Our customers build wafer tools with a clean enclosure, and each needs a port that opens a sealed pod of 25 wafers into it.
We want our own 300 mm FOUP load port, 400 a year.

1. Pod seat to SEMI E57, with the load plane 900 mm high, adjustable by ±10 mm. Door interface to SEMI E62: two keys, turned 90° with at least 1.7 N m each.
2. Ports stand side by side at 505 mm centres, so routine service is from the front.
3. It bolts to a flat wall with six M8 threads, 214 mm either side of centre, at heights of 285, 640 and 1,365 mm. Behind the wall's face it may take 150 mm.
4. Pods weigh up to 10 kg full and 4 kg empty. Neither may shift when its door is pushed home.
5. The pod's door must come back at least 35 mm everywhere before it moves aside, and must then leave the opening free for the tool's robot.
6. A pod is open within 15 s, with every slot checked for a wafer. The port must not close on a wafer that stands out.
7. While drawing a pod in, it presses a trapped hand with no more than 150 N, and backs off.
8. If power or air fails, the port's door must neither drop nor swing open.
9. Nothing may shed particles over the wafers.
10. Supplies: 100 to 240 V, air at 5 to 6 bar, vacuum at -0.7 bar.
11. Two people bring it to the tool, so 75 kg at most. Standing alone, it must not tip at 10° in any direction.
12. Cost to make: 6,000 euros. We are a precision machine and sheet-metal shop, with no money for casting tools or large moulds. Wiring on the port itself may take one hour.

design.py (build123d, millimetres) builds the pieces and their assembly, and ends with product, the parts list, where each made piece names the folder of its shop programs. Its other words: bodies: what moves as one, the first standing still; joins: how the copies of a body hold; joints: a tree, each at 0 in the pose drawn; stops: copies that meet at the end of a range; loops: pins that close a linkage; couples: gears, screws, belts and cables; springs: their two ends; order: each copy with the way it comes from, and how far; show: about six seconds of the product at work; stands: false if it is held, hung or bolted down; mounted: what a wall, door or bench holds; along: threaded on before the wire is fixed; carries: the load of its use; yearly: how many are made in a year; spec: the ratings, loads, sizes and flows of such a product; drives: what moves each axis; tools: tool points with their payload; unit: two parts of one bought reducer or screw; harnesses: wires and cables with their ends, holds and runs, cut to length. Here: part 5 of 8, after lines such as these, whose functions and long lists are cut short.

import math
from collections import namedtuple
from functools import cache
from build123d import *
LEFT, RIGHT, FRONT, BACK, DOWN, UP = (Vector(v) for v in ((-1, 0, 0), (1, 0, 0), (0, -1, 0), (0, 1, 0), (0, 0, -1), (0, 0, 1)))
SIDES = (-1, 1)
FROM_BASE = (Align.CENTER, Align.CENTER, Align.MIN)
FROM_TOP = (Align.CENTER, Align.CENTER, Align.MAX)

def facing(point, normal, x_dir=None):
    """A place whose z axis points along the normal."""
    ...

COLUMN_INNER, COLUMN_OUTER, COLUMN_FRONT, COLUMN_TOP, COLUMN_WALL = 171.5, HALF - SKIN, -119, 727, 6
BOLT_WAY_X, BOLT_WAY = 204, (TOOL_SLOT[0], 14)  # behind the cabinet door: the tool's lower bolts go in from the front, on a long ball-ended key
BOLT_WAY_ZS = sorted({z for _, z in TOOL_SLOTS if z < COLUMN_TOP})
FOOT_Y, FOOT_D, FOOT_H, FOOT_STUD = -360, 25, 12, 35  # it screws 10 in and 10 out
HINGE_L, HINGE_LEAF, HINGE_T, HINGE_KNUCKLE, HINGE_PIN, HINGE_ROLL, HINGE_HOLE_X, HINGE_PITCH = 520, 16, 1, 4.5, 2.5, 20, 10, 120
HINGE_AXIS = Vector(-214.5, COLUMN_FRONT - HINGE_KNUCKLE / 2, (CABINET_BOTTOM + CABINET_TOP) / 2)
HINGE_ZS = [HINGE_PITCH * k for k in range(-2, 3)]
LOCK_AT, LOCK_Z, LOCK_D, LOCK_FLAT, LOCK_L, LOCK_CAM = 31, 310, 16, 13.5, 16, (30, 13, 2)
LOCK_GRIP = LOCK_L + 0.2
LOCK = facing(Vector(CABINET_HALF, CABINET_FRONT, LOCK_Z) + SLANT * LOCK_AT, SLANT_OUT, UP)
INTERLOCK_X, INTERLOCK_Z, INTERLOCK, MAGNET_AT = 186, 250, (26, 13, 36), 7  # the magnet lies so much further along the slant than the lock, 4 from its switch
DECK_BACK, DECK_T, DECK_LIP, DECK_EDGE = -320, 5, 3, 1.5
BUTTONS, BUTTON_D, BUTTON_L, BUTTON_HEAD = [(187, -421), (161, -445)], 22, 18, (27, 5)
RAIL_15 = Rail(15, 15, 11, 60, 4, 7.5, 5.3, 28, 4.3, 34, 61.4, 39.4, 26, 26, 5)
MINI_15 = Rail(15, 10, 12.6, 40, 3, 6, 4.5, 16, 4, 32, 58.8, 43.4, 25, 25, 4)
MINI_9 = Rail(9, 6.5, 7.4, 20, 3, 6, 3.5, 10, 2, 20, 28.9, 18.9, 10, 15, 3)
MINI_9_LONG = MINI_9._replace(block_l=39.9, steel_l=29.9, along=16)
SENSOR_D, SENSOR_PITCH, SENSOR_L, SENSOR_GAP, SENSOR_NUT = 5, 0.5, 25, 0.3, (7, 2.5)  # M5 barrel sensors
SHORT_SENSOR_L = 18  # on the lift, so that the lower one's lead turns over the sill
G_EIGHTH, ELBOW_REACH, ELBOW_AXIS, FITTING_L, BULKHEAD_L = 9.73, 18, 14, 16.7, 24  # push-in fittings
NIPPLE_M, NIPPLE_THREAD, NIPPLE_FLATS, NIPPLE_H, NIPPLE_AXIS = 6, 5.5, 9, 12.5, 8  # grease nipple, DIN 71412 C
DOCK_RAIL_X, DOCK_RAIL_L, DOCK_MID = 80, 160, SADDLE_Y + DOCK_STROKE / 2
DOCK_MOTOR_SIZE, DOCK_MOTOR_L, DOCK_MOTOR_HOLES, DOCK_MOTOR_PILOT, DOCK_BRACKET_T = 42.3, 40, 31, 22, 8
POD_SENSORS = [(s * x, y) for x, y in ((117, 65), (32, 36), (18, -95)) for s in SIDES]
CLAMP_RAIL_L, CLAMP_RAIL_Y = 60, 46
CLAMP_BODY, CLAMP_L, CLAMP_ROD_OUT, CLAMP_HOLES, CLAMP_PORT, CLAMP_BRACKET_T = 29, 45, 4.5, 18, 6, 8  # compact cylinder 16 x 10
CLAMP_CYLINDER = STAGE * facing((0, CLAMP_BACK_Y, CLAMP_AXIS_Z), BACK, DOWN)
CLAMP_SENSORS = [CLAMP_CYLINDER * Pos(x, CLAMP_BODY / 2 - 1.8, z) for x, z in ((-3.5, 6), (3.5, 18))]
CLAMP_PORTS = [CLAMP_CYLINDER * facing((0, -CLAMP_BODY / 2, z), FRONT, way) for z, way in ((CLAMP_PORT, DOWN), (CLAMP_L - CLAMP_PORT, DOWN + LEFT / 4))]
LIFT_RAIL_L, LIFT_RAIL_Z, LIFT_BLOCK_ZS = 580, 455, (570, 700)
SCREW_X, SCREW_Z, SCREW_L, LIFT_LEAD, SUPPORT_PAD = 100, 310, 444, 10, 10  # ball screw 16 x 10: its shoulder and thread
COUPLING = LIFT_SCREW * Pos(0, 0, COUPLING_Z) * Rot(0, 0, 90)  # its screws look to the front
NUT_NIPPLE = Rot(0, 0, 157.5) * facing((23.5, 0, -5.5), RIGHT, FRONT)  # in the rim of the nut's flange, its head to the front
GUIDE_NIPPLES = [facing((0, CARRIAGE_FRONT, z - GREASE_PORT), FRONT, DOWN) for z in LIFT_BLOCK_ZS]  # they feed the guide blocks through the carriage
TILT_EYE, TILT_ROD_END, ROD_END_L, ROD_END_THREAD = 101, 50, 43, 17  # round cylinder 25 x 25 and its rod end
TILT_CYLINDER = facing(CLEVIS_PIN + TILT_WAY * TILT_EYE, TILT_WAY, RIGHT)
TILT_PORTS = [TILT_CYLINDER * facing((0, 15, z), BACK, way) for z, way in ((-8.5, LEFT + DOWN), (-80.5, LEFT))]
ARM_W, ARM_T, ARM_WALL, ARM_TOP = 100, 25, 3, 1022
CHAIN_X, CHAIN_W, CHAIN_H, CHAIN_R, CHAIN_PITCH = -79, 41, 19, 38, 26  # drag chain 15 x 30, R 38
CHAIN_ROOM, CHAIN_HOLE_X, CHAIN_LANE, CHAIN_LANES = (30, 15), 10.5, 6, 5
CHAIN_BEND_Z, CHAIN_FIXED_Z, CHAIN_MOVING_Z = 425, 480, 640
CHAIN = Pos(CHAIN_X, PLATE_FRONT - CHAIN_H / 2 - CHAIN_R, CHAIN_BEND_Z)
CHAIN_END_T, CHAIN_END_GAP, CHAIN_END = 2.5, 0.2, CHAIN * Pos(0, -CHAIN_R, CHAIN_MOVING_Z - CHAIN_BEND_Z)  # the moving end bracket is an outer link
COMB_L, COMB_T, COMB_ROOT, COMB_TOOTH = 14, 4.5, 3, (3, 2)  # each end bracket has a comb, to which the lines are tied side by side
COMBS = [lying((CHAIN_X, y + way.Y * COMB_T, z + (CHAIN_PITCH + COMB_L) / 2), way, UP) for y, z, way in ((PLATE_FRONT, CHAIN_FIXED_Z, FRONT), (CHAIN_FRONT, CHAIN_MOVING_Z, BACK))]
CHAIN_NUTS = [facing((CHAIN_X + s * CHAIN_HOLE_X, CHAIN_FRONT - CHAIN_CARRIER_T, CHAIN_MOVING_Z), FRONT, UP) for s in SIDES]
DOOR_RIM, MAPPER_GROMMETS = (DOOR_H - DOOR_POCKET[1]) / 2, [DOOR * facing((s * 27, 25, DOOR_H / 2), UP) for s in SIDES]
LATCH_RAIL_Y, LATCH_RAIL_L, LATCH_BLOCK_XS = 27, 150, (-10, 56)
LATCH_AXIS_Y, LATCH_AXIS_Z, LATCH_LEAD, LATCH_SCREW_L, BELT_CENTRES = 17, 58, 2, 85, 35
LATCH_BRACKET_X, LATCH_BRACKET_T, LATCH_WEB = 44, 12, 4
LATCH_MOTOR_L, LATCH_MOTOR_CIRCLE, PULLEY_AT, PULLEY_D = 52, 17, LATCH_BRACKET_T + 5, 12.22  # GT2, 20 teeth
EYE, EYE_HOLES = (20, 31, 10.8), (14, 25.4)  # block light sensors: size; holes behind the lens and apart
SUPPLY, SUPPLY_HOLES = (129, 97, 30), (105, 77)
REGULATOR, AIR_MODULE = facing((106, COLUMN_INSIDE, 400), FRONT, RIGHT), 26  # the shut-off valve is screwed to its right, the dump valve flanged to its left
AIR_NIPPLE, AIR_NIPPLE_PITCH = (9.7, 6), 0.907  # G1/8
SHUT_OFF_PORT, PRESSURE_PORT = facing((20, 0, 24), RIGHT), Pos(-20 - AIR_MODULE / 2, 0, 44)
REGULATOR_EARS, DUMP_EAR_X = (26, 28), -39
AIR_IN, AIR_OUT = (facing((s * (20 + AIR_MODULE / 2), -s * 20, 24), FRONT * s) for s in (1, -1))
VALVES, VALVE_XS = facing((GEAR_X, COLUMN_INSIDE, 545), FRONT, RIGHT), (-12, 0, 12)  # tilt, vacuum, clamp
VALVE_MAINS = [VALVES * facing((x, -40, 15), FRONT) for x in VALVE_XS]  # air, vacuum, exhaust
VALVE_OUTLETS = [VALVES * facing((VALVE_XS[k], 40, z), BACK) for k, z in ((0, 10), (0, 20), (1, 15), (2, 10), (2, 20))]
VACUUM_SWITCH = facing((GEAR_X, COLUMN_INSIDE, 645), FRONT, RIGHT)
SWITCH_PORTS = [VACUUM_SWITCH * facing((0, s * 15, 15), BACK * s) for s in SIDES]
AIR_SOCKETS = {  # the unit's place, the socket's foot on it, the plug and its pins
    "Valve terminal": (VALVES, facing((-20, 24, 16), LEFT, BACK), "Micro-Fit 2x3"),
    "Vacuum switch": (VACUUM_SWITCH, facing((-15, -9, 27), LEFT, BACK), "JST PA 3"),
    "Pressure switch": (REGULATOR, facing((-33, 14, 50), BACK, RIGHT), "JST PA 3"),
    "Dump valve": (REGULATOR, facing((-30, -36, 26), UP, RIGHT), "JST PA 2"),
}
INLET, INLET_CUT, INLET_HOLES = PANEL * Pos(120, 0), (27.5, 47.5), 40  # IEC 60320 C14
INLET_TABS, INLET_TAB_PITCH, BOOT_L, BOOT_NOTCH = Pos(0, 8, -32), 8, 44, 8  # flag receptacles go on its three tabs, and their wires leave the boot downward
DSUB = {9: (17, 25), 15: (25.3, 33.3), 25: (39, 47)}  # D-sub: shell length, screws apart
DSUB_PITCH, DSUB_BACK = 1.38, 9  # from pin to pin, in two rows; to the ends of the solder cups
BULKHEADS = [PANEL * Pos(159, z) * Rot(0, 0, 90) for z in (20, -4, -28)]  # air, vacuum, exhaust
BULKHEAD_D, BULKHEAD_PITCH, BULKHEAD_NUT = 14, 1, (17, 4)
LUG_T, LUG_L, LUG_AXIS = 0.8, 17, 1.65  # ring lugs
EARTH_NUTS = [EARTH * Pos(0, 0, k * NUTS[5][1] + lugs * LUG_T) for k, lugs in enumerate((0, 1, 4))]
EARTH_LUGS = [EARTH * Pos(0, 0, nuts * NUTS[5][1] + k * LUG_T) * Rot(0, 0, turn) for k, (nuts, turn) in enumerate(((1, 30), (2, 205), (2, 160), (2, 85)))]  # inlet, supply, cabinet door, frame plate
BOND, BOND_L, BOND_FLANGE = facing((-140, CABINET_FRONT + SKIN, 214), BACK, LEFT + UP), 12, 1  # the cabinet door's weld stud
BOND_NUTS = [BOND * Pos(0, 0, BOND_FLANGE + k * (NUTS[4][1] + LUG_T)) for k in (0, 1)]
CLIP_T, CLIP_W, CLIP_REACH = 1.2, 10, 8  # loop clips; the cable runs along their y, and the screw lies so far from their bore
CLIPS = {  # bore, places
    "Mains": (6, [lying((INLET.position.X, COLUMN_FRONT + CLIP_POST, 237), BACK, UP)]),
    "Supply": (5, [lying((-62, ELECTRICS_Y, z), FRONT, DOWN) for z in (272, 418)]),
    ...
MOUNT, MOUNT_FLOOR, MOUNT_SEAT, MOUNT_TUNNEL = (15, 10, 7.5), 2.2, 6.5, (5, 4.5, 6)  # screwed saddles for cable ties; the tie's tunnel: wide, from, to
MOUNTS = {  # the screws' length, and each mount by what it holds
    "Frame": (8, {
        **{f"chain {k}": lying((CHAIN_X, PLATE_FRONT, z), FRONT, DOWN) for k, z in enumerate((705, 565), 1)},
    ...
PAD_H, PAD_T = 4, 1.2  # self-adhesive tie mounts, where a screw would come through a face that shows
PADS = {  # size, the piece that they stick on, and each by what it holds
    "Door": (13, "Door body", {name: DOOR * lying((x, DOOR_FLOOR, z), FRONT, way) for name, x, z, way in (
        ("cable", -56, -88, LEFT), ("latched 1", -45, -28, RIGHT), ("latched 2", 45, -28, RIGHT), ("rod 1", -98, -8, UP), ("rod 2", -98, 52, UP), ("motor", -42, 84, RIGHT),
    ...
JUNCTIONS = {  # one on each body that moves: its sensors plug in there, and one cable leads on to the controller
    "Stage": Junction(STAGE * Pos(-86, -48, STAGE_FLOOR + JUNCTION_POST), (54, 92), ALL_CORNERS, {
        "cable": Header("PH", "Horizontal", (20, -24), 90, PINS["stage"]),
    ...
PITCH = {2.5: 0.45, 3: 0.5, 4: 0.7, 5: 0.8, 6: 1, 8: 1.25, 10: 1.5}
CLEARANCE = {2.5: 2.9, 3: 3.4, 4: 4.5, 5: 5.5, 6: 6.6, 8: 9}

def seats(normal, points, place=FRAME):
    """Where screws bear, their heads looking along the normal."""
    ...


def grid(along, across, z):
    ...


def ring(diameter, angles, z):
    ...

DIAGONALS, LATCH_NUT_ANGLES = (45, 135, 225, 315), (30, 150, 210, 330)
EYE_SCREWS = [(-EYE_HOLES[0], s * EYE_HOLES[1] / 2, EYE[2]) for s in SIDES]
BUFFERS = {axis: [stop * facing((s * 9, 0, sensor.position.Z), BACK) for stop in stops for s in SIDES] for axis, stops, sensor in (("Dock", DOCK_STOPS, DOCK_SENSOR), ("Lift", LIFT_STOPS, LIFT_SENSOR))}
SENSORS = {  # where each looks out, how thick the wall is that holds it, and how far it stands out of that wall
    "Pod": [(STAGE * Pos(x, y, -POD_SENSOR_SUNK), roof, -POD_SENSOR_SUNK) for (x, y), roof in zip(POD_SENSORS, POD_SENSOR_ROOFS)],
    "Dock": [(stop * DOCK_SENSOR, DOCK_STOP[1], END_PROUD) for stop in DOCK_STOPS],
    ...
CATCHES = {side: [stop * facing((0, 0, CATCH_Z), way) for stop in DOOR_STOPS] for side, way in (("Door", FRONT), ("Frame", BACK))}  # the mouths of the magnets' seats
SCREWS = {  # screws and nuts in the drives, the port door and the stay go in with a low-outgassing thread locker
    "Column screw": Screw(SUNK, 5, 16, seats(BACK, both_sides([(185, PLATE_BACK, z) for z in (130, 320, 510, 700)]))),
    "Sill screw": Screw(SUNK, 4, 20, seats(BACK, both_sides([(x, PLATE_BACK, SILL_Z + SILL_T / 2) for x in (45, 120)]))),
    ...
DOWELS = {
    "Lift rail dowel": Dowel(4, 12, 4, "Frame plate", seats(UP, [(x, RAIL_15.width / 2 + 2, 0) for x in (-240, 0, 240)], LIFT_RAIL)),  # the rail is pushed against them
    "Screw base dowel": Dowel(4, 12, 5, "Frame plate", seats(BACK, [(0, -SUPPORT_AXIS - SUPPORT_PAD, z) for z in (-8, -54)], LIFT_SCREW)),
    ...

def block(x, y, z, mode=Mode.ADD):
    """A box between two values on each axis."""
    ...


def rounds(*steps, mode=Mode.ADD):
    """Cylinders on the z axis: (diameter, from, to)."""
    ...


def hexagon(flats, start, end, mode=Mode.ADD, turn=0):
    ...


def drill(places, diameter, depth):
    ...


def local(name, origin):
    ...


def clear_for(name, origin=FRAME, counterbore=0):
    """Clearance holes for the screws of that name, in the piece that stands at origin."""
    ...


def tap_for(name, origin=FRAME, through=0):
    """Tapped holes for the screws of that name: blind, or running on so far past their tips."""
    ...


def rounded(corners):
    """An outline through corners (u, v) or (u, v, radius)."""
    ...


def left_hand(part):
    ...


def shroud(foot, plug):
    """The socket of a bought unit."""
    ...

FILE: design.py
def make_clamp_cylinder():
    with BuildPart() as cylinder:
        with BuildSketch():
            RectangleRounded(CLAMP_BODY, CLAMP_BODY, 3)
        extrude(amount=CLAMP_L)
        rounds((8.06, 11.9, CLAMP_L), mode=Mode.SUBTRACT)
        drill([Pos(point) for point in grid(CLAMP_HOLES, CLAMP_HOLES, CLAMP_L)], 3.3, CLAMP_L)
        drill(seats(DOWN, grid(CLAMP_HOLES, CLAMP_HOLES, 0)), 4, 10)
        drill([CLAMP_CYLINDER.inverse() * port for port in CLAMP_PORTS], 5, 5)
        for groove in CLAMP_SENSORS:
            x, y, _ = (CLAMP_CYLINDER.inverse() * groove).position
            drill([Pos(x, y, CLAMP_L)], 4, CLAMP_L)
    return cylinder.part


def make_clamp_rod():
    with BuildPart() as rod:
        rounds((8, 12, CLAMP_L + CLAMP_ROD_OUT))
        drill([Pos(0, 0, CLAMP_L + CLAMP_ROD_OUT)], 4, 10)
    return rod.part


@cache
def make_flow_control(thread, flats, high):
    """A one-way throttle with a swivelling push-in elbow; the tube enters from +x."""
    with BuildPart() as valve:
        rounds((thread, -4.5, 0), (flats - 1, 3, high - 4), (4, high - 4, high))
        hexagon(flats, 0, 3)
        with Locations(facing((ELBOW_REACH, 0, ELBOW_AXIS), RIGHT)):
            Cylinder(4.5, ELBOW_REACH - 2, align=FROM_TOP)
        drill([facing((ELBOW_REACH, 0, ELBOW_AXIS), RIGHT)], 4, 12)
        drill([facing((ELBOW_REACH, 0, ELBOW_AXIS), RIGHT)], 2.5, ELBOW_REACH)
        rounds((2.5, -4.5, ELBOW_AXIS + 2), mode=Mode.SUBTRACT)
    return valve.part


def make_vacuum_fitting():
    with BuildPart() as fitting:
        rounds((5, -4, 0), (9.8, 4, 14.5), (8, 14.5, FITTING_L))
        hexagon(10, 0, 4)
        rounds((2.5, -4, 2), (4, 1.7, FITTING_L), mode=Mode.SUBTRACT)
    return fitting.part


def make_vacuum_tee():
    """Its run lies along y."""
    with BuildPart() as tee:
        rounds((5, -4, 0), (7, 3, ELBOW_AXIS))
        hexagon(8, 0, 3)
        with Locations(facing((0, 0, ELBOW_AXIS), BACK)):
            Cylinder(4.5, 2 * ELBOW_REACH)
            Cylinder(1.25, 2 * ELBOW_REACH, mode=Mode.SUBTRACT)
        drill([facing((0, s * ELBOW_REACH, ELBOW_AXIS), BACK * s) for s in SIDES], 4, 12)
        rounds((2.4, -4, ELBOW_AXIS), mode=Mode.SUBTRACT)
    return tee.part


def make_latch_ball_screw():
    with BuildPart() as screw:
        rounds((8, -LATCH_SCREW_L, 0), (6, 0, PULLEY_AT), (5, PULLEY_AT, PULLEY_AT + 14))
    return screw.part


def make_latch_motor():
    with BuildPart() as motor:
        rounds((22, -LATCH_MOTOR_L, 0), (12, 0, 2))
        rounds((5.06, -15, 2), mode=Mode.SUBTRACT)
        drill([Pos(point) for point in ring(LATCH_MOTOR_CIRCLE, DIAGONALS, 0)], 2.5, 5)
    return motor.part


def make_latch_motor_shaft():
    with BuildPart() as shaft:
        rounds((5, -14.9, 20))
    return shaft.part


def make_pulley():
    with BuildPart() as pulley:
        with BuildSketch():
            Circle(PULLEY_D / 2)
            with PolarLocations(PULLEY_D / 2 - 0.15, 20):
                Circle(0.6, mode=Mode.SUBTRACT)
        extrude(amount=15)
        rounds((16, 0, 8), (16, 15, 16))
        Hole(2.5)
        drill([facing((0, 8, 3.5), BACK)], 3, 8)
    return pulley.part


def make_belt():
    with BuildPart() as belt:
        with BuildSketch():
            with Locations((BELT_CENTRES / 2, 0)):
                SlotCenterToCenter(BELT_CENTRES, PULLEY_D + 1.3)
                SlotCenterToCenter(BELT_CENTRES, PULLEY_D + 0.02, mode=Mode.SUBTRACT)
        extrude(amount=3, both=True)
    return belt.part


def comb(place):
    with Locations(place):
        with Locations((0, (COMB_ROOT - COMB_L) / 2)):
            Box(CHAIN_W, COMB_ROOT, COMB_T, align=FROM_TOP)
        with GridLocations(CHAIN_LANE, 0, CHAIN_LANES, 1):
            Box(COMB_TOOTH[0], COMB_L, COMB_TOOTH[1], align=FROM_TOP)
            with Locations((0, COMB_L / 2 - 1)):  # a head keeps the tie on
                Box(COMB_TOOTH[0] + 1.5, 2, COMB_TOOTH[1], align=FROM_TOP)


def make_drag_chain():
    """About the middle of its bend; the fixed run lies at +y."""
    end, inside = CHAIN_PITCH // 2, (-CHAIN_ROOM[0] / 2, CHAIN_ROOM[0] / 2)
    fixed, moving = CHAIN_FIXED_Z + end - CHAIN_BEND_Z, CHAIN_MOVING_Z + end - CHAIN_BEND_Z

    def band(high):
        with BuildSketch(Plane.YZ) as side:
            Circle(CHAIN_R + high / 2)
            Circle(CHAIN_R - high / 2, mode=Mode.SUBTRACT)
            Rectangle(4 * CHAIN_R, 2 * CHAIN_R, align=(Align.CENTER, Align.MIN), mode=Mode.SUBTRACT)
            for s, run in ((1, fixed), (-1, moving)):
                with Locations((s * CHAIN_R, 0)):
                    Rectangle(high, run, align=(Align.CENTER, Align.MIN))
        return side.sketch

    with BuildPart() as chain:
        extrude(band(CHAIN_H), amount=CHAIN_W / 2, both=True)
        extrude(band(CHAIN_ROOM[1]), amount=CHAIN_ROOM[0] / 2, both=True, mode=Mode.SUBTRACT)
        block(inside, (0, CHAIN_R), (fixed - CHAIN_PITCH, fixed), Mode.SUBTRACT)  # the fixed end bracket is open
        block(inside, (-2 * CHAIN_R, 0), (moving - CHAIN_PITCH, moving), Mode.SUBTRACT)  # only the last link's sides reach into the moving one
        drill(seats(BACK, [(t * CHAIN_HOLE_X, CHAIN_R + CHAIN_H / 2, fixed - end) for t in SIDES]), CLEARANCE[4], CHAIN_H)
        for s, run in ((1, fixed), (-1, moving)):
            for z in range(0, run - 2 * CHAIN_PITCH + 1, CHAIN_PITCH):  # between the links' bars
                block(inside, (s * (CHAIN_R - CHAIN_H), s * (CHAIN_R + CHAIN_H)), (z + 2, z + 2 + end), Mode.SUBTRACT)
        comb(CHAIN.inverse() * COMBS[0])
    return chain.part


def make_chain_end():
    x, y, t = CHAIN_W / 2 + CHAIN_END_GAP, CHAIN_H / 2 + CHAIN_END_GAP, CHAIN_END_T
    with BuildPart() as bracket:
        block((-x - t, x + t), (-y - t, y), (-CHAIN_PITCH / 2, CHAIN_PITCH / 2))
        block((-x, x), (-y, y), (-CHAIN_PITCH, CHAIN_PITCH), Mode.SUBTRACT)
        clear_for("Chain end screw", CHAIN_END)
        comb(CHAIN_END.inverse() * COMBS[1])
    return bracket.part


def make_hinge_leaf(side):
    """The piano hinge, shut, about its pin: side 1 is the fixed leaf with the pin, -1 the door's."""
    r, ends = HINGE_KNUCKLE / 2, [-HINGE_L / 2 + k * HINGE_ROLL for k in range(HINGE_L // HINGE_ROLL)]
    with BuildPart() as leaf:
        block((r + 0.2, HINGE_LEAF), (side * (r - HINGE_T), side * r), (-HINGE_L / 2, HINGE_L / 2))
        for z in ends[(side < 0)::2]:
            rounds((HINGE_KNUCKLE, z + 0.1, z + HINGE_ROLL - 0.1))
            block((0, r + 0.2), (side * (r - HINGE_T), side * r), (z + 0.1, z + HINGE_ROLL - 0.1))
        if side > 0:
            rounds((HINGE_PIN, -HINGE_L / 2, HINGE_L / 2))
            collars = seats(BACK, [(HINGE_HOLE_X, r, z) for z in HINGE_ZS])
            with Locations(*collars):
                Cylinder(3, 2.5, align=FROM_TOP)
            drill(collars, 3, 2.5)
            for z in BOLT_WAY_ZS:  # notches for the tool's bolts
                block((-HINGE_AXIS.X - BOLT_WAY_X - BOLT_WAY[1] / 2, HINGE_LEAF), (0, r), [z - HINGE_AXIS.Z + s * BOLT_WAY[0] / 2 for s in SIDES], Mode.SUBTRACT)
        else:
            Hole(HINGE_PIN / 2 + 0.03)
            drill(seats(FRONT, [(HINGE_HOLE_X, -r, z) for z in HINGE_ZS]), 4.5, HINGE_T)
    return leaf.part


def make_lock_barrel():
    with BuildPart() as barrel:
        with BuildSketch():
            Circle(LOCK_D / 2)
            Rectangle(2 * LOCK_D, LOCK_FLAT, mode=Mode.INTERSECT)
        extrude(amount=-LOCK_L)
        rounds((19, 0, 2))
        chamfer(barrel.edges().group_by(Axis.Z)[-1], 1)
        rounds((11.06, -LOCK_L, 2), (13.1, 1, 2), mode=Mode.SUBTRACT)
    return barrel.part


def make_lock_plug():
    with BuildPart() as plug:
        rounds((11, -LOCK_GRIP, 2), (13, 1.05, 2))
        block((-3.5, 3.5), (-3.5, 3.5), (-LOCK_GRIP - LOCK_CAM[2], -LOCK_GRIP))  # drives the cam
        block((-3.25, 3.25), (-1, 1), (-9, 2), Mode.SUBTRACT)
        tap_for("Lock cam screw", LOCK)
    return plug.part


def make_lock_cam():
    """It points to +x when locked."""
    reach, wide, thick = LOCK_CAM
    with BuildPart() as cam:
        with BuildSketch(Plane.XY.offset(-LOCK_GRIP)):
            with Locations(((reach - wide / 2) / 2, 0)):
                SlotOverall(reach + wide / 2, wide)
            Rectangle(7, 7, mode=Mode.SUBTRACT)
        extrude(amount=-thick)
    return cam.part


def make_interlock():
    wide, thick, high = INTERLOCK
    with BuildPart() as switch:
        block((-wide / 2, wide / 2), (-thick, 0), (-high / 2, high / 2))
        clear_for("Interlock screw", Pos(INTERLOCK_X, COLUMN_FRONT, INTERLOCK_Z), counterbore=thick)
    return switch.part


def make_box_unit(length, wide, high):
    """A potted unit that is stuck on by its face at z = 0."""
    with BuildPart() as unit:
        Box(length, wide, high, align=FROM_BASE)
        fillet(unit.edges().filter_by(Axis.Z), 2)
    return unit.part


def make_foot():
    with BuildPart() as foot:
        with BuildSketch(Plane.XZ):
            Polygon((0, -FOOT_H), (FOOT_D / 2, -FOOT_H), (FOOT_D / 2, 4 - FOOT_H), (8, -6), (0, -6), align=None)
        revolve(axis=Axis.Z)
        hexagon(14, -6, 0)
        rounds((8, 0, FOOT_STUD))
    return foot.part


def make_button():
    """A piezo switch: nothing in it moves."""
    with BuildPart() as button:
        rounds((BUTTON_HEAD[0], 0, BUTTON_HEAD[1]))
        fillet(button.edges().group_by(Axis.Z)[-1], 1.2)
        rounds((BUTTON_D, -BUTTON_L, 0))
    return button.part


def make_grommet(hole, bore, panel, length=0):
    """Its flange lies on z = 0, and its tapered lip snaps under the panel. With a length it lines a slot along y."""
    def outline(d, z):
        with BuildSketch(Plane.XY.offset(z)) as plan:
            SlotCenterToCenter(length - hole, d, rotation=90) if length else Circle(d / 2)
        return plan.sketch

    with BuildPart() as grommet:
        for d, start, high, taper in ((hole + 3, 0, 1.5, 0), (hole, 0, -panel, 0), (hole + 1.2, -panel, -3, 20)):
            extrude(outline(d, start), amount=high, taper=taper)
        extrude(outline(bore, 0), amount=panel + 3, both=True, mode=Mode.SUBTRACT)
    return grommet.part


@cache
def make_ring_lug(m):
    """It lies on z = 0, and its wire leaves along +x."""
    with BuildPart() as lug:
        rounds((m + 3, 0, LUG_T))
        block((0, 7), (-1.4, 1.4), (0, LUG_T))
        with Locations(facing((LUG_L, 0, LUG_AXIS), RIGHT)):
            Cylinder(1.65, 10.8, align=FROM_TOP)
            Cylinder(2.15, 10, align=FROM_TOP)
            Cylinder(1.5, 5, align=FROM_TOP, mode=Mode.SUBTRACT)
        Hole(m / 2 + 0.15)
    return lug.part


def make_weld_stud():
    with BuildPart() as stud:
        rounds((5.5, 0, BOND_FLANGE), (4, 0, BOND_L))
        chamfer(stud.edges().group_by(Axis.Z)[-1], 0.4)
    return stud.part


def make_cable_clip(bore):
    r, screw = bore / 2 + CLIP_T, bore / 2 + CLIP_REACH
    with BuildPart() as clip:
        with BuildSketch(Plane.XZ):
            Rectangle(screw + CLIP_W / 2, 2 * CLIP_T, align=Align.MIN)
            with Locations((0, r)):
                Circle(r)
                Circle(bore / 2, mode=Mode.SUBTRACT)
        extrude(amount=CLIP_W / 2, both=True)
        fillet(clip.edges().filter_by(Axis.Z).group_by(Axis.X)[-1], 4)
        drill([Pos(screw, 0, 2 * CLIP_T)], 4.4, 2 * CLIP_T)
    return clip.part


@cache
def make_tie_mount():
    """The tie passes over the screw's head, and draws the cable into the cradle."""
    (long, wide, high), (tunnel, *levels), cradle = MOUNT, MOUNT_TUNNEL, 10
    with BuildPart() as mount:
        Box(*MOUNT, align=FROM_BASE)
        fillet(mount.edges().filter_by(Axis.Z), 1.5)
        with Locations(facing((0, 0, MOUNT_SEAT + cradle), BACK)):
            Cylinder(cradle, wide, mode=Mode.SUBTRACT)
        block((-long, long), (-tunnel / 2, tunnel / 2), levels, Mode.SUBTRACT)
        rounds((4.4, 0, MOUNT_FLOOR), (8, MOUNT_FLOOR, high), mode=Mode.SUBTRACT)
    return mount.part

@cache
def make_tie_pad(size):
    with BuildPart() as pad:
        Box(size, size, PAD_T, align=FROM_BASE)
        fillet(pad.edges().filter_by(Axis.Z), 1.5)
        Box(5, 7, PAD_H, align=FROM_BASE)
        block((-size, size), (-1.6, 1.6), (PAD_T, PAD_H - PAD_T), Mode.SUBTRACT)
    return pad.part


def make_arm_plug():
    """Its ribs grip the tube, which ends at z = 0."""
    wide, thick = ARM_W - 2 * ARM_WALL, ARM_T - 2 * ARM_WALL
    with BuildPart() as plug:
        Box(ARM_W, ARM_T, 3, align=FROM_BASE)
        fillet(plug.edges().group_by(Axis.Z)[-1], 1.5)
        Box(wide - 2.4, thick - 2.4, 9, align=FROM_TOP)
        with Locations(*[(0, 0, -z) for z in (2, 4.5, 7)]):
            Box(wide, thick, 0.9, align=FROM_TOP)
        Box(wide - 5.6, thick - 5.6, 9, align=FROM_TOP, mode=Mode.SUBTRACT)
    return plug.part


def make_hole_plug():
    with BuildPart() as plug:
        rounds((26.5, 0, 1.5))
        chamfer(plug.edges().group_by(Axis.Z)[-1], 0.8)
        r = BUTTON_D / 2
        with BuildSketch(Plane.XZ):  # the barb snaps under the deck
            Polygon((r - 1, 0), (r, 0), (r, -DECK_T - 0.05), (r + 0.6, -DECK_T - 0.05), (r - 0.3, -9), (r - 1, -9), align=None)
        revolve(axis=Axis.Z)
        with PolarLocations(r, 8):
            Box(4, 3, 9, align=FROM_TOP, mode=Mode.SUBTRACT)
    return plug.part


def sensor_length(axis):
    return SHORT_SENSOR_L if axis == "Lift" else SENSOR_L


def make_barrel_sensor(length):
    """It looks along +z."""
    with BuildPart() as sensor:
        rounds((SENSOR_D, -length, 0))
    return sensor.part


def make_light_sensor():
    """It lies on z = 0 and looks along +x."""
    deep, wide, high = EYE
    with BuildPart() as sensor:
        block((-deep, 0), (-wide / 2, wide / 2), (0, high))
        block((-0.5, 0), (-9, 9), (2, high - 2), Mode.SUBTRACT)  # the lens
        drill(seats(UP, EYE_SCREWS), 3.2, high)
    return sensor.part


def make_power_supply():
    length, wide, high = SUPPLY
    with BuildPart() as supply:
        Box(length, wide, high, align=FROM_BASE)
        block((length / 2 - 17, length / 2), (1 - wide / 2, wide / 2), (6, high), Mode.SUBTRACT)
        block((length / 2 - 15, length / 2 - 2), (-30, 37), (6, 18))  # seven screw terminals
        block((length / 2 - 17, length / 2), (-31, 38), (high - 1.7, high - 0.5))
        block((length / 2 - 1.2, length / 2), (-31, 38), (high - 7.5, high - 0.5))
        drill(seats(DOWN, grid(*SUPPLY_HOLES, 0)), 3, 3)
    return supply.part


def make_inlet():
    with BuildPart() as inlet:
        with BuildSketch():
            RectangleRounded(31, 51.5, 2)
            SlotOverall(INLET_HOLES + 10, 10)
            make_hull()
        extrude(amount=3)
        with BuildSketch():
            RectangleRounded(INLET_CUT[0] - 0.4, INLET_CUT[1] - 0.4, 2.3)
        extrude(amount=-24)
        with BuildSketch(Plane.XY.offset(3)):  # the socket
            Polygon((-12.3, -21.8), (12.3, -21.8), (12.3, -10.2), (7.3, -5.2), (-7.3, -5.2), (-12.3, -10.2), align=None)
        extrude(amount=-16.5, mode=Mode.SUBTRACT)
        for x, y in ((-7, -15.5), (7, -15.5), (0, -11.5)):
            block((x - 1, x + 1), (y - 2, y + 2), (-14, 1.5))
        with Locations(INLET_TABS):  # fuse and switch are wired inside it
            with GridLocations(INLET_TAB_PITCH, 0, 3, 1):
                Box(0.8, 4.8, 8, align=FROM_BASE)
        block((-9.6, 9.6), (7.5, 20.5), (-6, 3), Mode.SUBTRACT)  # the rocker's well
        clear_for("Inlet screw", INLET)
    return inlet.part


def make_inlet_boot():
    """Drawn unstretched: it is pulled over the back of the inlet, and covers its live tabs."""
    (wide, long), wall, mouth = (size - 2 for size in INLET_CUT), 2, 10
    with BuildPart() as boot:
        with BuildSketch(Plane.XY.offset(-mouth)):
            RectangleRounded(wide + 2 * wall, long + 2 * wall, 1.5 + wall)
        extrude(amount=mouth - BOOT_L)
        with BuildSketch():
            RectangleRounded(wide, long, 1.5)
        extrude(amount=wall - BOOT_L, mode=Mode.SUBTRACT)
        block((-BOOT_NOTCH / 2, BOOT_NOTCH / 2), (-long, 0), (INLET_TABS.position.Z - BOOT_NOTCH, INLET_TABS.position.Z + BOOT_NOTCH), Mode.SUBTRACT)
    return boot.part


def make_mains_rocker():
    with BuildPart() as rocker:
        with BuildSketch(Plane.XZ):
            Polygon((-8.8, 3.2), (0, 1.8), (8.8, 3.2), (8.2, -3), (-8.2, -3), align=None)
        extrude(amount=6.3, both=True)
    return rocker.part


@cache
def make_socket(pins):
    shell, apart = DSUB[pins]
    with BuildPart() as socket:
        with BuildSketch():
            RectangleRounded(apart + 6, 12.5, 1)
            with Locations(*[(s * apart / 2, 0) for s in SIDES]):
                Circle(1.6, mode=Mode.SUBTRACT)
        extrude(amount=1)
        with BuildSketch():
            add(rounded([(shell / 2 + 0.5, 4, 2), (-shell / 2 - 0.5, 4, 2), (1 - shell / 2, -4, 2), (shell / 2 - 1, -4, 2)]))
        extrude(amount=6.5)
        with BuildSketch():
            RectangleRounded(shell + 2, 10, 2)
        extrude(amount=-DSUB_BACK)
        drill([Pos((k - (pins - 1) / 2) * DSUB_PITCH, 1.42 * (-1) ** k, 6.5) for k in range(pins)], 1.1, 4)
    return socket.part


def make_bulkhead():
    with BuildPart() as union:
        hexagon(17, 0, 4)
        rounds((12, 4, 12), (BULKHEAD_D, -18, 0), (12, -BULKHEAD_L, -18))
        Hole(3)
    return union.part


def air_foot(holes):
    """The foot plate of a pneumatic unit."""
    block((-holes - 5, holes + 5), (-10, 10), (0, 4))
    drill([Pos(s * holes, 0, 4) for s in SIDES], CLEARANCE[4], 4)


def make_regulator():
    x, y = REGULATOR_EARS
    with BuildPart() as unit:
        block((-x - 5, x + 5), (-20, y + 6), (0, 4))
        drill([Pos(s * x, y, 4) for s in SIDES], CLEARANCE[4], 4)
        block((-20, 20), (-20, 20), (4, 44))
        with Locations(facing((0, 20, 24), BACK)):  # knob
            Cylinder(14, 32, align=FROM_BASE)
        with Locations(facing((0, -20, 24), FRONT)):  # filter bowl
            Cylinder(16, 50, align=FROM_BASE)
        rounds((26, 44, 54))  # gauge
        drill([SHUT_OFF_PORT], *AIR_NIPPLE)
    return unit.part


def air_nipple(port):
    with Locations(port):
        Cylinder(AIR_NIPPLE[0] / 2, AIR_NIPPLE[1], align=FROM_TOP)


def make_shut_off_valve():
    """Turned off, it vents the port, and a padlock goes through its knob."""
    with BuildPart() as unit:
        block((20, 20 + AIR_MODULE), (-20, 20), (4, 44))
        with Locations((AIR_IN.position.X, 0, 44)):
            Cylinder(11, 4, align=FROM_BASE)
            Box(6, 22, 14, align=FROM_BASE)
        drill([facing((20 + AIR_MODULE, 5, 53), RIGHT)], 5, AIR_MODULE)
        drill([AIR_IN], 6, 15)
        air_nipple(SHUT_OFF_PORT)
    return unit.part


def make_dump_valve():
    """Without current it vents the port; with it, it fills the port slowly."""
    with BuildPart() as unit:
        block((-20 - AIR_MODULE, -20), (-20, 20), (4, 44))
        block((-20 - AIR_MODULE, -REGULATOR_EARS[0] - 5), (-20, REGULATOR_EARS[1] + 6), (0, 4))
        drill([Pos(DUMP_EAR_X, REGULATOR_EARS[1], 4)], CLEARANCE[4], 4)
        block((-18 - AIR_MODULE, -22), (-46, -20), (4, 26))  # coil
        drill([AIR_OUT], 6, 15)
        drill([PRESSURE_PORT], *AIR_NIPPLE)
        shroud(*AIR_SOCKETS["Dump valve"][1:])
    return unit.part


def make_pressure_switch():
    with BuildPart() as unit:
        block((-18 - AIR_MODULE, -22), (-14, 14), (44, 56))
        air_nipple(PRESSURE_PORT)
        shroud(*AIR_SOCKETS["Pressure switch"][1:])
    return unit.part


def make_clamp_regulator():
    """It gives the clamp's valve 2.5 bar: the hook then presses with 40 to 70 N, too little to rock an empty pod off its third pin."""
    with BuildPart() as unit:
        block((20, 34), (-38, -12), (4, 26))
        with Locations((27, -25, 26)):
            Cylinder(5, 14, align=FROM_BASE)
    return unit.part


def make_tilt_regulator():
    """It gives the tilt cylinder's closing side 4 bar: the door then pushes an empty pod with 47 to 58 N."""
    return left_hand(make_clamp_regulator())


def make_valve_terminal():
    with BuildPart() as unit:
        air_foot(26)
        block((-20, 20), (-40, 40), (4, 26))
        for x in VALVE_XS:
            block((x - 5, x + 5), (-40, 40), (26, 50))
        drill([VALVES.inverse() * port for port in VALVE_MAINS], 6, 12)
        drill([VALVES.inverse() * port for port in VALVE_OUTLETS], 4, 12)
        shroud(*AIR_SOCKETS["Valve terminal"][1:])
    return unit.part


def make_vacuum_switch():
    with BuildPart() as unit:
        air_foot(20)
        block((-15, 15), (-15, 15), (4, 34))
        drill([VACUUM_SWITCH.inverse() * port for port in SWITCH_PORTS], 4, 12)
        shroud(*AIR_SOCKETS["Vacuum switch"][1:])
    return unit.part


# ================================================================ the product
ALU, ALU_SHEET, ALU_SECTION, STAINLESS, TURNED, ACETAL = "aluminium 6061-T6", "aluminium 5052-H32", "aluminium 6063-T6", "stainless steel 304", "stainless steel 303", "acetal (POM)"
CLEAR, BLACK, POLISHED, COATED, BLACK_PLASTIC = "aluminium", "black anodised", "stainless steel", "black paint", "black plastic"
MADE = [  # material, finish, pieces; a count where there are several
    (ALU, CLEAR, ["Frame plate", "Port surround", "Sill", "Lock keeper", ("Shelf bracket", 2), "Shelf plate", ("Skirt block", 2), "Saddle", ("Stage riser", 2), "Dock nut block", "Dock motor bracket",
                  ("Dock stop", 2), "Stage base", "Clamp slider", "Clamp bracket", "Lift carriage", "Cheek left", "Cheek right", "Cylinder clevis", "Lift nut bracket", "Screw base",
                  "Support pad", ("Lift stop", 2), "Door body", "Door face", ("Door stop", 2), ("Cup holder", 2), ("Key block", 2), "Latch nut block", "Latch bracket", ("Latch stop", 2),
                  "Rail block left", "Rail block right", ("Foot block", 2), "Stay bracket", ("Wheel fork", 2), "Dock spring block", ("Mapper wedge", 2)]),
    (ALU, BLACK, ["Mounting bar", ("Base bracket", 2), "Tray block left", "Tray block right", "Deck", "Stage hood", "Clamp hook"]),
    (ALU_SECTION, BLACK, ["Column left", "Column right", "Door arm"]),
    (ALU_SHEET, CLEAR, ["Rear guard", "Electrics plate", "Pneumatics plate", "Shelf floor"]),
    (ALU_SHEET, COATED, ["Tray"]),
    (STAINLESS, POLISHED, ["Front cover", "Header cover", "Side cover left", "Side cover right", "Kick panel", "Cabinet door", "Cabinet floor", "Shelf skirt", "Shelf top", "Chain carrier",
                           ("Key lever", 2), "Cross rod", "Sensor bracket", "Cabinet stay", "Connection panel"]),
    (TURNED, POLISHED, [("Axle", 2), ("Axle sleeve", 2), ("Pivot shaft", 2), "Cross pin", ("Cross pin sleeve", 2), ("Registration pin", 2), ("Backing bar", 2)]),
    ("stainless steel 440C", POLISHED, [("Kinematic pin", 3)]),
    ("stainless steel 17-4PH", POLISHED, [("Latch key", 2), ("Cross rod pin", 2), "Lockout pin"]),  # bar bought aged, H1025
    ("bronze CuSn12", "bronze", ["Stay pivot bush", "Stay slide bush"]),
    ("spring steel", "zinc steel", [("Dock spring", 2)]),
    ("steel DC01", COATED, ["Base rail left", "Base rail right"]),
    ("mild steel S235", COATED, [("Cross tube", 2)]),
    (ACETAL, BLACK_PLASTIC, ["Service holder", ("Wheel", 2)]),
    ("ABS", BLACK_PLASTIC, ["Lamp mask", "Tag housing"]),
    ("acrylic", "#1a1416 plastic", ["Sensor window"]),
    ("silicone", "clear", [("Suction cup", 2)]),
    ("FR4", "green plastic", ["Lamp board", "Controller board", *[f"{name} board" for name in JUNCTIONS]]),
]
LENSES = {"Dark lens": ("#8c8c8c plastic", (0, 1, 5)), "White lens": ("#ececec plastic", (2, 6)), "Pale lens": ("#c2c2c2 plastic", (3, 4, 7))}  # finish, and which lamps


def thread(male, d, pitch, start, end):
    return {"male": male, "d": d, "pitch": pitch, "from": xyz(start), "to": xyz(end)}


def axial(male, d, pitch, start, end):
    return [thread(male, d, pitch, (0, 0, start), (0, 0, end))]


def pipe_thread(male, port):
    return [thread(male, AIR_NIPPLE[0], AIR_NIPPLE_PITCH, port.position, (port * Pos(0, 0, -AIR_NIPPLE[1])).position)]


def tapped(places, d, deep, pitch=None):
    return [thread(False, d, pitch or PITCH[d], place.position, (place * Pos(0, 0, -deep)).position) for place in places]


def xyz(vector):
    return [round(v, 4) + 0.0 for v in vector]


def unit(name, material, finish, grams, threads=None, **more):
    return {"bought": name, "material": material, "finish": finish, "grams": grams, **({"threads": threads} if threads else {}), **more}


def guide(axis, name, rail, rail_grams, block_grams, rails, blocks):
    holes = tapped(seats(UP, grid(rail.along, rail.across, rail.top)), rail.screw, rail.deep)
    return {f"{axis} rail": (rails, unit(name, "bearing steel", "ground steel", rail_grams)), f"{axis} guide block": (blocks, unit(name, "bearing steel", "ground steel", block_grams, holes))}


DOCK_UNIT = "NEMA 17 stepper motor 24 V 1.7 A with lead screw Tr8 x 2, 150 long, and flanged nut, 200 N"
LIFT_MOTOR_UNIT = "NEMA 23 stepper motor with encoder and power-off brake 24 V, 56 x 100, round shaft 8, 1.2 N m, angled outlet with two screened cables"
LIFT_SCREW_UNIT, LATCH_SCREW_UNIT = f"ball screw and nut 16 x 10, thread {SCREW_L} long, 10.8 kN", f"ball screw and nut 8 x 2, thread {LATCH_SCREW_L} long, 1.3 kN"
KEY_BEARING_UNIT, LATCH_BEARING_UNIT = "flanged ball bearing F688ZZ, 8 x 16 x 5, flange 18", "flanged ball bearing F686ZZ, 6 x 13 x 5, flange 15"
FIXED_UNIT, FREE_UNIT = "fixed screw support BK12, block 60 x 43, axis 25 high", "free screw support BF12, block 60 x 43, axis 25 high"
TILT_UNIT, CLAMP_UNIT = "round air cylinder 25 x 25, magnetic piston, 295 N at 6 bar", "compact air cylinder 16 x 10, inside thread M4"
ROD_END_UNIT = "female rod end M10 x 1.25, right-hand, bore 10, 14 kN"
LATCH_MOTOR_UNIT = "planetary gear motor 22 mm, 24 V 15 W, 1200 rpm, 0.09 N m"
HINGE_UNIT, LOCK_UNIT = f"piano hinge 32 x 1, {HINGE_L} long, stainless, one leaf with M3 collars and two notches", "quarter-turn key lock, barrel M16 x 16, with square drive and cam 30"
INLET_UNIT = "IEC appliance inlet with switch and fuse, C14, 10 A, screwed, wired inside, fuse T3.15 A, three tabs 4.8"
AIR_UNIT = "air service unit, push-in 6 mm: lockable venting shut-off valve, filter-regulator 0.5 to 7 bar, soft-start dump valve 24 V 1 W, pressure switch PNP, exhaust filter"
DRAG_CHAIN = "drag chain 15 x 30 inside, R 38, 14 links and two end brackets with strain relief"
VALVE_UNIT = "valve terminal 24 V 1 W, two 5/2 bistable valves, one with a pressure regulator and one with a regulator on its second outlet only, and one 3/2 vacuum valve, piped exhaust, push-in 6 and 4 mm"
BONDED = SCREWS["Electrics plate screw"].seats + SCREWS["Panel screw"].seats  # these screws earth their plates through the columns' bare threads
BARREL_THREAD = axial(True, SENSOR_D, SENSOR_PITCH, 0, -SENSOR_L)
PROXIMITY = unit("inductive sensor M5 x 25, flush, 1.5 mm, PNP 24 V", STAINLESS, POLISHED, 4, BARREL_THREAD)  # 1 mm on the cross rod: the key motor brakes in 0.3 of the 0.7 that is left
LONG_PROXIMITY = unit("inductive sensor M5 x 25, all-metal, 3 mm on steel and aluminium, PNP 24 V", STAINLESS, POLISHED, 4, BARREL_THREAD)
NIPPLE = unit("grease nipple M6, DIN 71412 C, 90 degrees", "zinc steel", "zinc steel", 8.3, axial(True, NIPPLE_M, PITCH[NIPPLE_M], 0, -NIPPLE_THREAD))
BOUGHT = {  # count, entry
    **guide("Lift", f"profile rail and carriage 15, standard, {LIFT_RAIL_L} long, 11.4 kN", RAIL_15, 840, 180, 1, 2),
    **guide("Dock", f"profile rail and carriage miniature 15, long, {DOCK_RAIL_L} long, 6.37 kN", MINI_15, 170, 92, 2, 2),
    **guide("Clamp", f"profile rail and carriage miniature 9, long, {CLAMP_RAIL_L} long, 2.55 kN", MINI_9_LONG, 23, 26, 1, 1),
    **guide("Latch", f"profile rail and carriage miniature 9, standard, {LATCH_RAIL_L} long, 1.86 kN", MINI_9, 57, 16, 1, 2),
    "Dock motor": (1, unit(DOCK_UNIT, "steel", "black paint", 270, tapped(seats(UP, grid(DOCK_MOTOR_HOLES, DOCK_MOTOR_HOLES, 0)), 3, 4.5))),
    "Dock lead screw": (1, unit(DOCK_UNIT, STAINLESS, POLISHED, 70)),
    "Dock nut": (1, unit(DOCK_UNIT, "brass", "brass", 12)),
    "Dock guide screw": (2, unit("shoulder screw 6 x 50, M5, ISO 7379, 12.9", "alloy steel 12.9", "blackened steel", 15, axial(True, 5, PITCH[5], 0, -9.5))),
    **{f"{axis} buffer": (len(places), unit("self-adhesive bumper 8 x 2, polyurethane 70 Shore A", "polyurethane", "black rubber", 0.1)) for axis, places in BUFFERS.items()},
    "Lift motor": (1, unit(LIFT_MOTOR_UNIT, "steel", "black paint", 1000)),
    "Lift motor shaft": (1, unit(LIFT_MOTOR_UNIT, "steel", "ground steel", 24)),
    "Coupling": (1, unit("bellows coupling 2 N m, 25 x 32, bores 8 and 10", "aluminium hubs, stainless steel bellows", CLEAR, 26, tapped([place * Pos(0, 0, -3.5) for place in local("Coupling screw", COUPLING)], 3, 5))),
    "Lift ball screw": (1, unit(LIFT_SCREW_UNIT, "bearing steel", "ground steel", 660, axial(True, 12, 1, -22, -36))),
    "Lift nut": (1, unit(LIFT_SCREW_UNIT, "bearing steel", "ground steel", 241, tapped([NUT_NIPPLE], NIPPLE_M, NIPPLE_THREAD + 2))),
    "Guide nipple": (len(GUIDE_NIPPLES), NIPPLE),
    "Nut nipple": (1, NIPPLE),
    "Fixed support": (1, unit(FIXED_UNIT, "steel C45", "blackened steel", 361)),
    "Fixed support inner": (1, unit(FIXED_UNIT, "bearing steel", "ground steel", 39, axial(False, 12, 1, -26, -34))),
    "Free support": (1, unit(FREE_UNIT, "steel C45", "blackened steel", 258)),
    "Free support bearing": (1, unit(FREE_UNIT, "bearing steel", "ground steel", 20)),
    "Tilt cylinder": (1, unit(TILT_UNIT, "stainless steel 304 and aluminium", CLEAR, 177, tapped([TILT_CYLINDER.inverse() * port for port in TILT_PORTS], G_EIGHTH, 5, 0.907))),
    "Tilt rod": (1, unit(TILT_UNIT, "stainless steel", "chrome", 90, axial(True, 10, 1.25, 28, TILT_ROD_END))),
    "Jam nut": (1, {"bought": "ISO4035 M10x1.25"}),
    "Rod end": (1, unit(ROD_END_UNIT, "stainless steel", POLISHED, 55, axial(False, 10, 1.25, -ROD_END_L, 20 - ROD_END_L))),
    "Rod end ball": (1, unit(ROD_END_UNIT, "bearing steel", "chrome", 17)),
    "Shoulder screw": (1, unit("shoulder screw 8 x 25, M6, ISO 7379, 12.9", "alloy steel 12.9", "blackened steel", 17, axial(True, 6, 1, 0, -11))),
    "Wheel screw": (2, unit("shoulder screw 8 x 30, M6, ISO 7379, 12.9", "alloy steel 12.9", "blackened steel", 19, axial(True, 6, 1, 0, -11))),
    "Tilt flow control": (2, unit("one-way flow control valve G1/8, push-in elbow 4 mm", "brass", "chrome", 18, axial(True, G_EIGHTH, 0.907, 0, -4.5))),
    "Pivot inner ring": (2, {"bought": "BEARING 6000"}),
    "Pivot outer ring": (2, {"bought": "BEARING 6000"}),
    "Pivot shim": (2, unit("shim ring 10 x 14 x 1", STAINLESS, POLISHED, 0.6)),
    "Drag chain": (1, unit(DRAG_CHAIN, "pa6 glass filled", BLACK_PLASTIC, 130)),
    "Chain end": (1, unit(DRAG_CHAIN, "pa6 glass filled", BLACK_PLASTIC, 9)),
    "Chain nut": (len(CHAIN_NUTS), {"bought": "ISO4032 M3"}),
    "Clamp cylinder": (1, unit(CLAMP_UNIT, "aluminium", CLEAR, 70, tapped(seats(DOWN, grid(CLAMP_HOLES, CLAMP_HOLES, 0)), 4, 10) + tapped([CLAMP_CYLINDER.inverse() * port for port in CLAMP_PORTS], 5, 5))),
    "Clamp rod": (1, unit(CLAMP_UNIT, "stainless steel", "chrome", 14, tapped([Pos(0, 0, CLAMP_L + CLAMP_ROD_OUT)], 4, 10))),
    "Clamp flow control": (2, unit("one-way flow control valve M5, push-in elbow 4 mm", "brass", "chrome", 8, axial(True, 5, 0.8, 0, -4.5))),
    "Latch ball screw": (1, unit(LATCH_SCREW_UNIT, "bearing steel", "ground steel", 36, axial(True, 6, 1, LATCH_BRACKET_T, PULLEY_AT))),
    "Latch nut": (1, unit(LATCH_SCREW_UNIT, "bearing steel", "ground steel", 20)),
    "Latch inner ring": (2, unit(LATCH_BEARING_UNIT, "bearing steel", "ground steel", 1)),
    "Latch outer ring": (2, unit(LATCH_BEARING_UNIT, "bearing steel", "ground steel", 2)),
    "Latch shim": (1, unit("shim ring 6 x 8 x 1", STAINLESS, POLISHED, 0.2)),
    "Latch spacer": (1, unit("spacer ring 6 x 8 x 2", STAINLESS, POLISHED, 0.4)),
    "Latch lock nut": (1, {"bought": "ISO4035 M6"}),
    "Latch motor": (1, unit(LATCH_MOTOR_UNIT, "steel", POLISHED, 95, tapped(seats(UP, ring(LATCH_MOTOR_CIRCLE, DIAGONALS, 0)), 2.5, 5))),
    "Latch motor shaft": (1, unit(LATCH_MOTOR_UNIT, "steel", "ground steel", 5)),
    "Pulley": (2, unit("timing pulley GT2, 20 teeth, 6 mm belt, bore 5", "aluminium 6061", CLEAR, 6, tapped([facing((0, 8, 3.5), BACK)], 3, 5.5))),
    "Latch belt": (1, unit("timing belt round-tooth 2 mm, 6 wide, endless, 110 long, 55 teeth", "rubber", "black rubber", 0.8, flexible=True)),
    "Key inner ring": (4, unit(KEY_BEARING_UNIT, "bearing steel", "ground steel", 1.5)),
    "Key outer ring": (4, unit(KEY_BEARING_UNIT, "bearing steel", "ground steel", 3)),
    "Key spacer": (2, unit("spacer ring 8 x 10 x 2, ground to suit", STAINLESS, POLISHED, 0.4)),
    "Key pin": (2, unit("slotted spring pin ISO 8752 3 x 16, heavy duty, 6.32 kN", "spring steel", "oiled spring steel", 0.5, flexible=True)),
    "Vacuum fitting": (1, unit("push-in pneumatic fitting M5, 4 mm tube, straight, 10 bar", "brass", "chrome", 5, axial(True, 5, 0.8, 0, -4))),
    "Vacuum tee": (1, unit("push-in branch tee M5, 4 mm tube, swivelling, 10 bar", "brass", "chrome", 7, axial(True, 5, 0.8, 0, -4))),
    **{f"{side} magnet": (len(places), {"bought": "MAGNET 6x3"}) for side, places in CATCHES.items()},
    # The beam meets it 44 degrees aslant, where it returns a seventh of its light; at 0.6 of the sensor's 4 m that is still five times enough.
    "Reflector": (1, unit("wide-angle reflector disc 41 mm, metallised microprisms, to 50 degrees, self-adhesive", "acrylic", "white plastic", 1.5)),
    "Mapper": (2, unit("laser reflex sensor 10.8 x 31 x 20 with lead, class 1, 150 mm, PNP 24 V", "pbt", BLACK_PLASTIC, 10)),
    "Protrusion sensor": (1, unit("photoelectric sensor 10.8 x 31 x 20 with lead, narrow beam, 330 mm, PNP 24 V", "pbt", BLACK_PLASTIC, 10)),
    "Presence sensor": (1, unit("laser reflex sensor 10.8 x 31 x 20 with lead, class 1, for a reflector to 4000 mm, PNP 24 V", "pbt", BLACK_PLASTIC, 10)),
    "Presence nut": (2, {"bought": "ISO4032 M3"}),
    "Pod sensor": (len(POD_SENSORS), unit("photoelectric sensor M5 x 25, fixed focus with background suppression, cut-off 5 +-0.3 mm, PNP 24 V", STAINLESS, "blackened steel", 4, BARREL_THREAD)),
    "Dock sensor": (2, LONG_PROXIMITY),
    "Obstruction sensor": (1, LONG_PROXIMITY),
    "Lift sensor": (2, unit("inductive sensor M5 x 18, all-metal, 3 mm on steel and aluminium, PNP 24 V", STAINLESS, POLISHED, 3, axial(True, SENSOR_D, SENSOR_PITCH, 0, -SHORT_SENSOR_L))),
    "Latch sensor": (2, PROXIMITY),
    **{f"{axis} sensor nut": (len(places), unit("panel nut M5 x 0.5", STAINLESS, POLISHED, 0.4, axial(False, SENSOR_D, SENSOR_PITCH, 0, SENSOR_NUT[1]))) for axis, places in SENSORS.items()},
    "Tilt sensor": (2, unit("magnetic cylinder sensor 22 x 6 x 7, PNP 24 V", "pa6", BLACK_PLASTIC, 3)),
    "Sensor band": (2, unit("band clip for a cylinder sensor, 25 bore, 8 wide", STAINLESS, POLISHED, 3, flexible=True)),
    "Clamp sensor": (2, unit("magnetic cylinder sensor for a 4 mm round groove, 20 long, PNP 24 V", "pa6", BLACK_PLASTIC, 2)),
    "Antenna": (1, unit("RFID ferrite antenna 134 kHz, potted, 36 x 10 x 10", "ferrite and epoxy", BLACK_PLASTIC, 12)),
    "Button": (2, unit("piezo push button 22 mm, stainless, 24 V, normally open", STAINLESS, POLISHED, 28, axial(True, BUTTON_D, 1, 0, -BUTTON_L))),
    "Button nut": (2, unit("panel nut M22 x 1", "brass", "chrome", 4, axial(False, BUTTON_D, 1, 0, 3))),
    "Hole plug": (2, unit("snap-in hole plug 22 mm, flat head 26.5, panel 5", "pa6", BLACK_PLASTIC, 1.7)),
    "Grommet": (1, unit("push-in cable grommet for an 8 mm hole, bore 4, panel 5", "rubber", "black rubber", 0.5)),
    "Frame grommet": (1, unit("push-in cable grommet for an 8 mm hole, bore 4, panel 10", "rubber", "black rubber", 0.7)),
    "Mapper grommet": (len(MAPPER_GROMMETS), unit("push-in cable grommet for an 8 mm hole, bore 4, panel 12.5", "rubber", "black rubber", 0.8)),
    "Gear bush": (1, unit("push-in oval cable bush for a slot 76 x 28, panel 4", "rubber", "black rubber", 3)),
    "Door bush": (1, unit("push-in cable bush for a 24 mm hole, bore 20, panel 3", "rubber", "black rubber", 1.8)),
    "Slot bush": (1, unit("push-in oval cable bush for a slot 104 x 20, panel 1.5", "rubber", "black rubber", 4)),
    "Entry bush": (1, unit("push-in oval cable bush for a slot 64 x 28, panel 8", "rubber", "black rubber", 4)),
    **{f"{name} clip": (len(places), unit(f"nylon loop clip, bore {bore}, 10 wide, M4", "pa6", BLACK_PLASTIC, round(0.35 + 0.05 * bore, 2))) for name, (bore, places) in CLIPS.items()},
    **{f"{name} mount": (len(places), unit("saddle mount for a cable tie, 15 x 10 x 7.5, M4", "pa6", "white plastic", 0.7)) for name, (_, places) in MOUNTS.items()},
    **{f"{name} tie mount": (len(places), unit(f"self-adhesive cable tie mount {size} x {size} x {PAD_H}, low-outgassing acrylic adhesive", "pa6", "white plastic", round(size**2 / 550, 1))) for name, (size, _, places) in PADS.items()},
    "Arm plug": (1, unit("ribbed end plug for tube 100 x 25 x 3, 9 deep", "polyethylene", BLACK_PLASTIC, 11)),
    **{name: (len(places), unit(f"hardened dowel pin {d} m6 x {length}, steel, ISO 8734", "hardened steel, 60 HRC", "ground steel", round(d * d * length / 162, 2))) for name, (d, length, _, _, places) in DOWELS.items()},
    "Earth nut": (len(EARTH_NUTS), {"bought": "ISO4032 M5"}),
    "Earth lug": (len(EARTH_LUGS) + 1, unit("insulated ring lug for M5, 1.5 mm2", "copper, tinned", "tin", 0.6)),
    "Earth washer": (2, unit("serrated lock washer DIN 6798 A 5.3, stainless", STAINLESS, POLISHED, 0.3)),
    "Bond washer": (len(BONDED), unit("serrated lock washer DIN 6798 A 4.3, stainless", STAINLESS, POLISHED, 0.15)),
    "Bond stud": (1, unit("capacitor-discharge stud M4 x 12, stainless", STAINLESS, POLISHED, 1.2, axial(True, 4, PITCH[4], BOND_FLANGE, BOND_L))),
    "Bond nut": (len(BOND_NUTS), {"bought": "ISO4032 M4"}),
    "Bond lug": (1, unit("insulated ring lug for M4, 1.5 mm2", "copper, tinned", "tin", 0.6)),
    "Toe nut": (2, {"bought": "ISO4032 M6"}),
    "Levelling foot": (2, unit("levelling foot, fixed base M8 x 35 with locking patch, base 25, 100 kg", "steel and pa6", "light grey plastic", 21, axial(True, 8, 1.25, 0, FOOT_STUD))),
    "Hinge fixed leaf": (1, unit(HINGE_UNIT, STAINLESS, POLISHED, 105, tapped(seats(BACK, [(HINGE_HOLE_X, HINGE_KNUCKLE / 2, z) for z in HINGE_ZS]), 3, 2.5))),
    "Hinge door leaf": (1, unit(HINGE_UNIT, STAINLESS, POLISHED, 85)),
    "Lock barrel": (1, unit(LOCK_UNIT, "zinc", "chrome", 12, axial(True, LOCK_D, 1, 0, -LOCK_L))),
    "Lock plug": (1, unit(LOCK_UNIT, "zinc", "chrome", 11, tapped(local("Lock cam screw", LOCK), 5, 7))),
    "Lock cam": (1, unit(LOCK_UNIT, "steel", "zinc steel", 6)),
    "Lock nut": (1, unit("panel nut M16 x 1", "brass", "chrome", 2.5, axial(False, LOCK_D, 1, 0, 2.5))),
    "Interlock switch": (1, unit("coded magnetic safety switch 26 x 13 x 36, 24 V, 2 contacts, 10 mm", "pbt", "red plastic", 25)),
    "Interlock magnet": (1, unit("coded magnet 25 x 13 x 7, self-adhesive", "pbt and ferrite", "red plastic", 6)),
    "Service socket": (1, unit("D-sub socket, 15 ways", "steel and pbt", BLACK_PLASTIC, 9)),
    "Host socket": (1, unit("D-sub socket, 9 ways", "steel and pbt", "zinc steel", 7)),
    "Transport socket": (1, unit("D-sub socket, 25 ways", "steel and pbt", "zinc steel", 13)),
    "Mains inlet": (1, unit(INLET_UNIT, "pa6", BLACK_PLASTIC, 28)),
    "Mains rocker": (1, unit(INLET_UNIT, "pa6", "red plastic", 2)),
    "Inlet boot": (1, unit("insulating boot for a switched IEC inlet, 30 x 50 x 28", "rubber", "black rubber", 12)),
    "Power supply": (1, unit("enclosed power supply 24 V 108 W, 4.5 A, 129 x 97 x 30", "aluminium", CLEAR, 340, tapped(seats(DOWN, grid(*SUPPLY_HOLES, 0)), 3, 3))),
    "Bulkhead union": (len(BULKHEADS), unit("push-in bulkhead union M14 x 1, 6 mm tube", "brass", "chrome", 24, axial(True, BULKHEAD_D, BULKHEAD_PITCH, 0, -18))),
    "Bulkhead nut": (len(BULKHEADS), unit("panel nut M14 x 1", "brass", "chrome", 3, axial(False, BULKHEAD_D, BULKHEAD_PITCH, 0, BULKHEAD_NUT[1]))),
    "Shut-off valve": (1, unit(AIR_UNIT, "aluminium", "red plastic", 90, pipe_thread(True, SHUT_OFF_PORT))),
    "Filter regulator": (1, unit(AIR_UNIT, "aluminium", "light grey plastic", 190, pipe_thread(False, SHUT_OFF_PORT))),
    "Dump valve": (1, unit(AIR_UNIT, "aluminium", "light grey plastic", 130, pipe_thread(False, PRESSURE_PORT))),
    "Pressure switch": (1, unit(AIR_UNIT, "pbt", BLACK_PLASTIC, 15, pipe_thread(True, PRESSURE_PORT))),
    "Valve terminal": (1, unit(VALVE_UNIT, "aluminium", CLEAR, 260)),
    "Clamp regulator": (1, unit(VALVE_UNIT, "aluminium", CLEAR, 25)),
    "Tilt regulator": (1, unit(VALVE_UNIT, "aluminium", CLEAR, 25)),
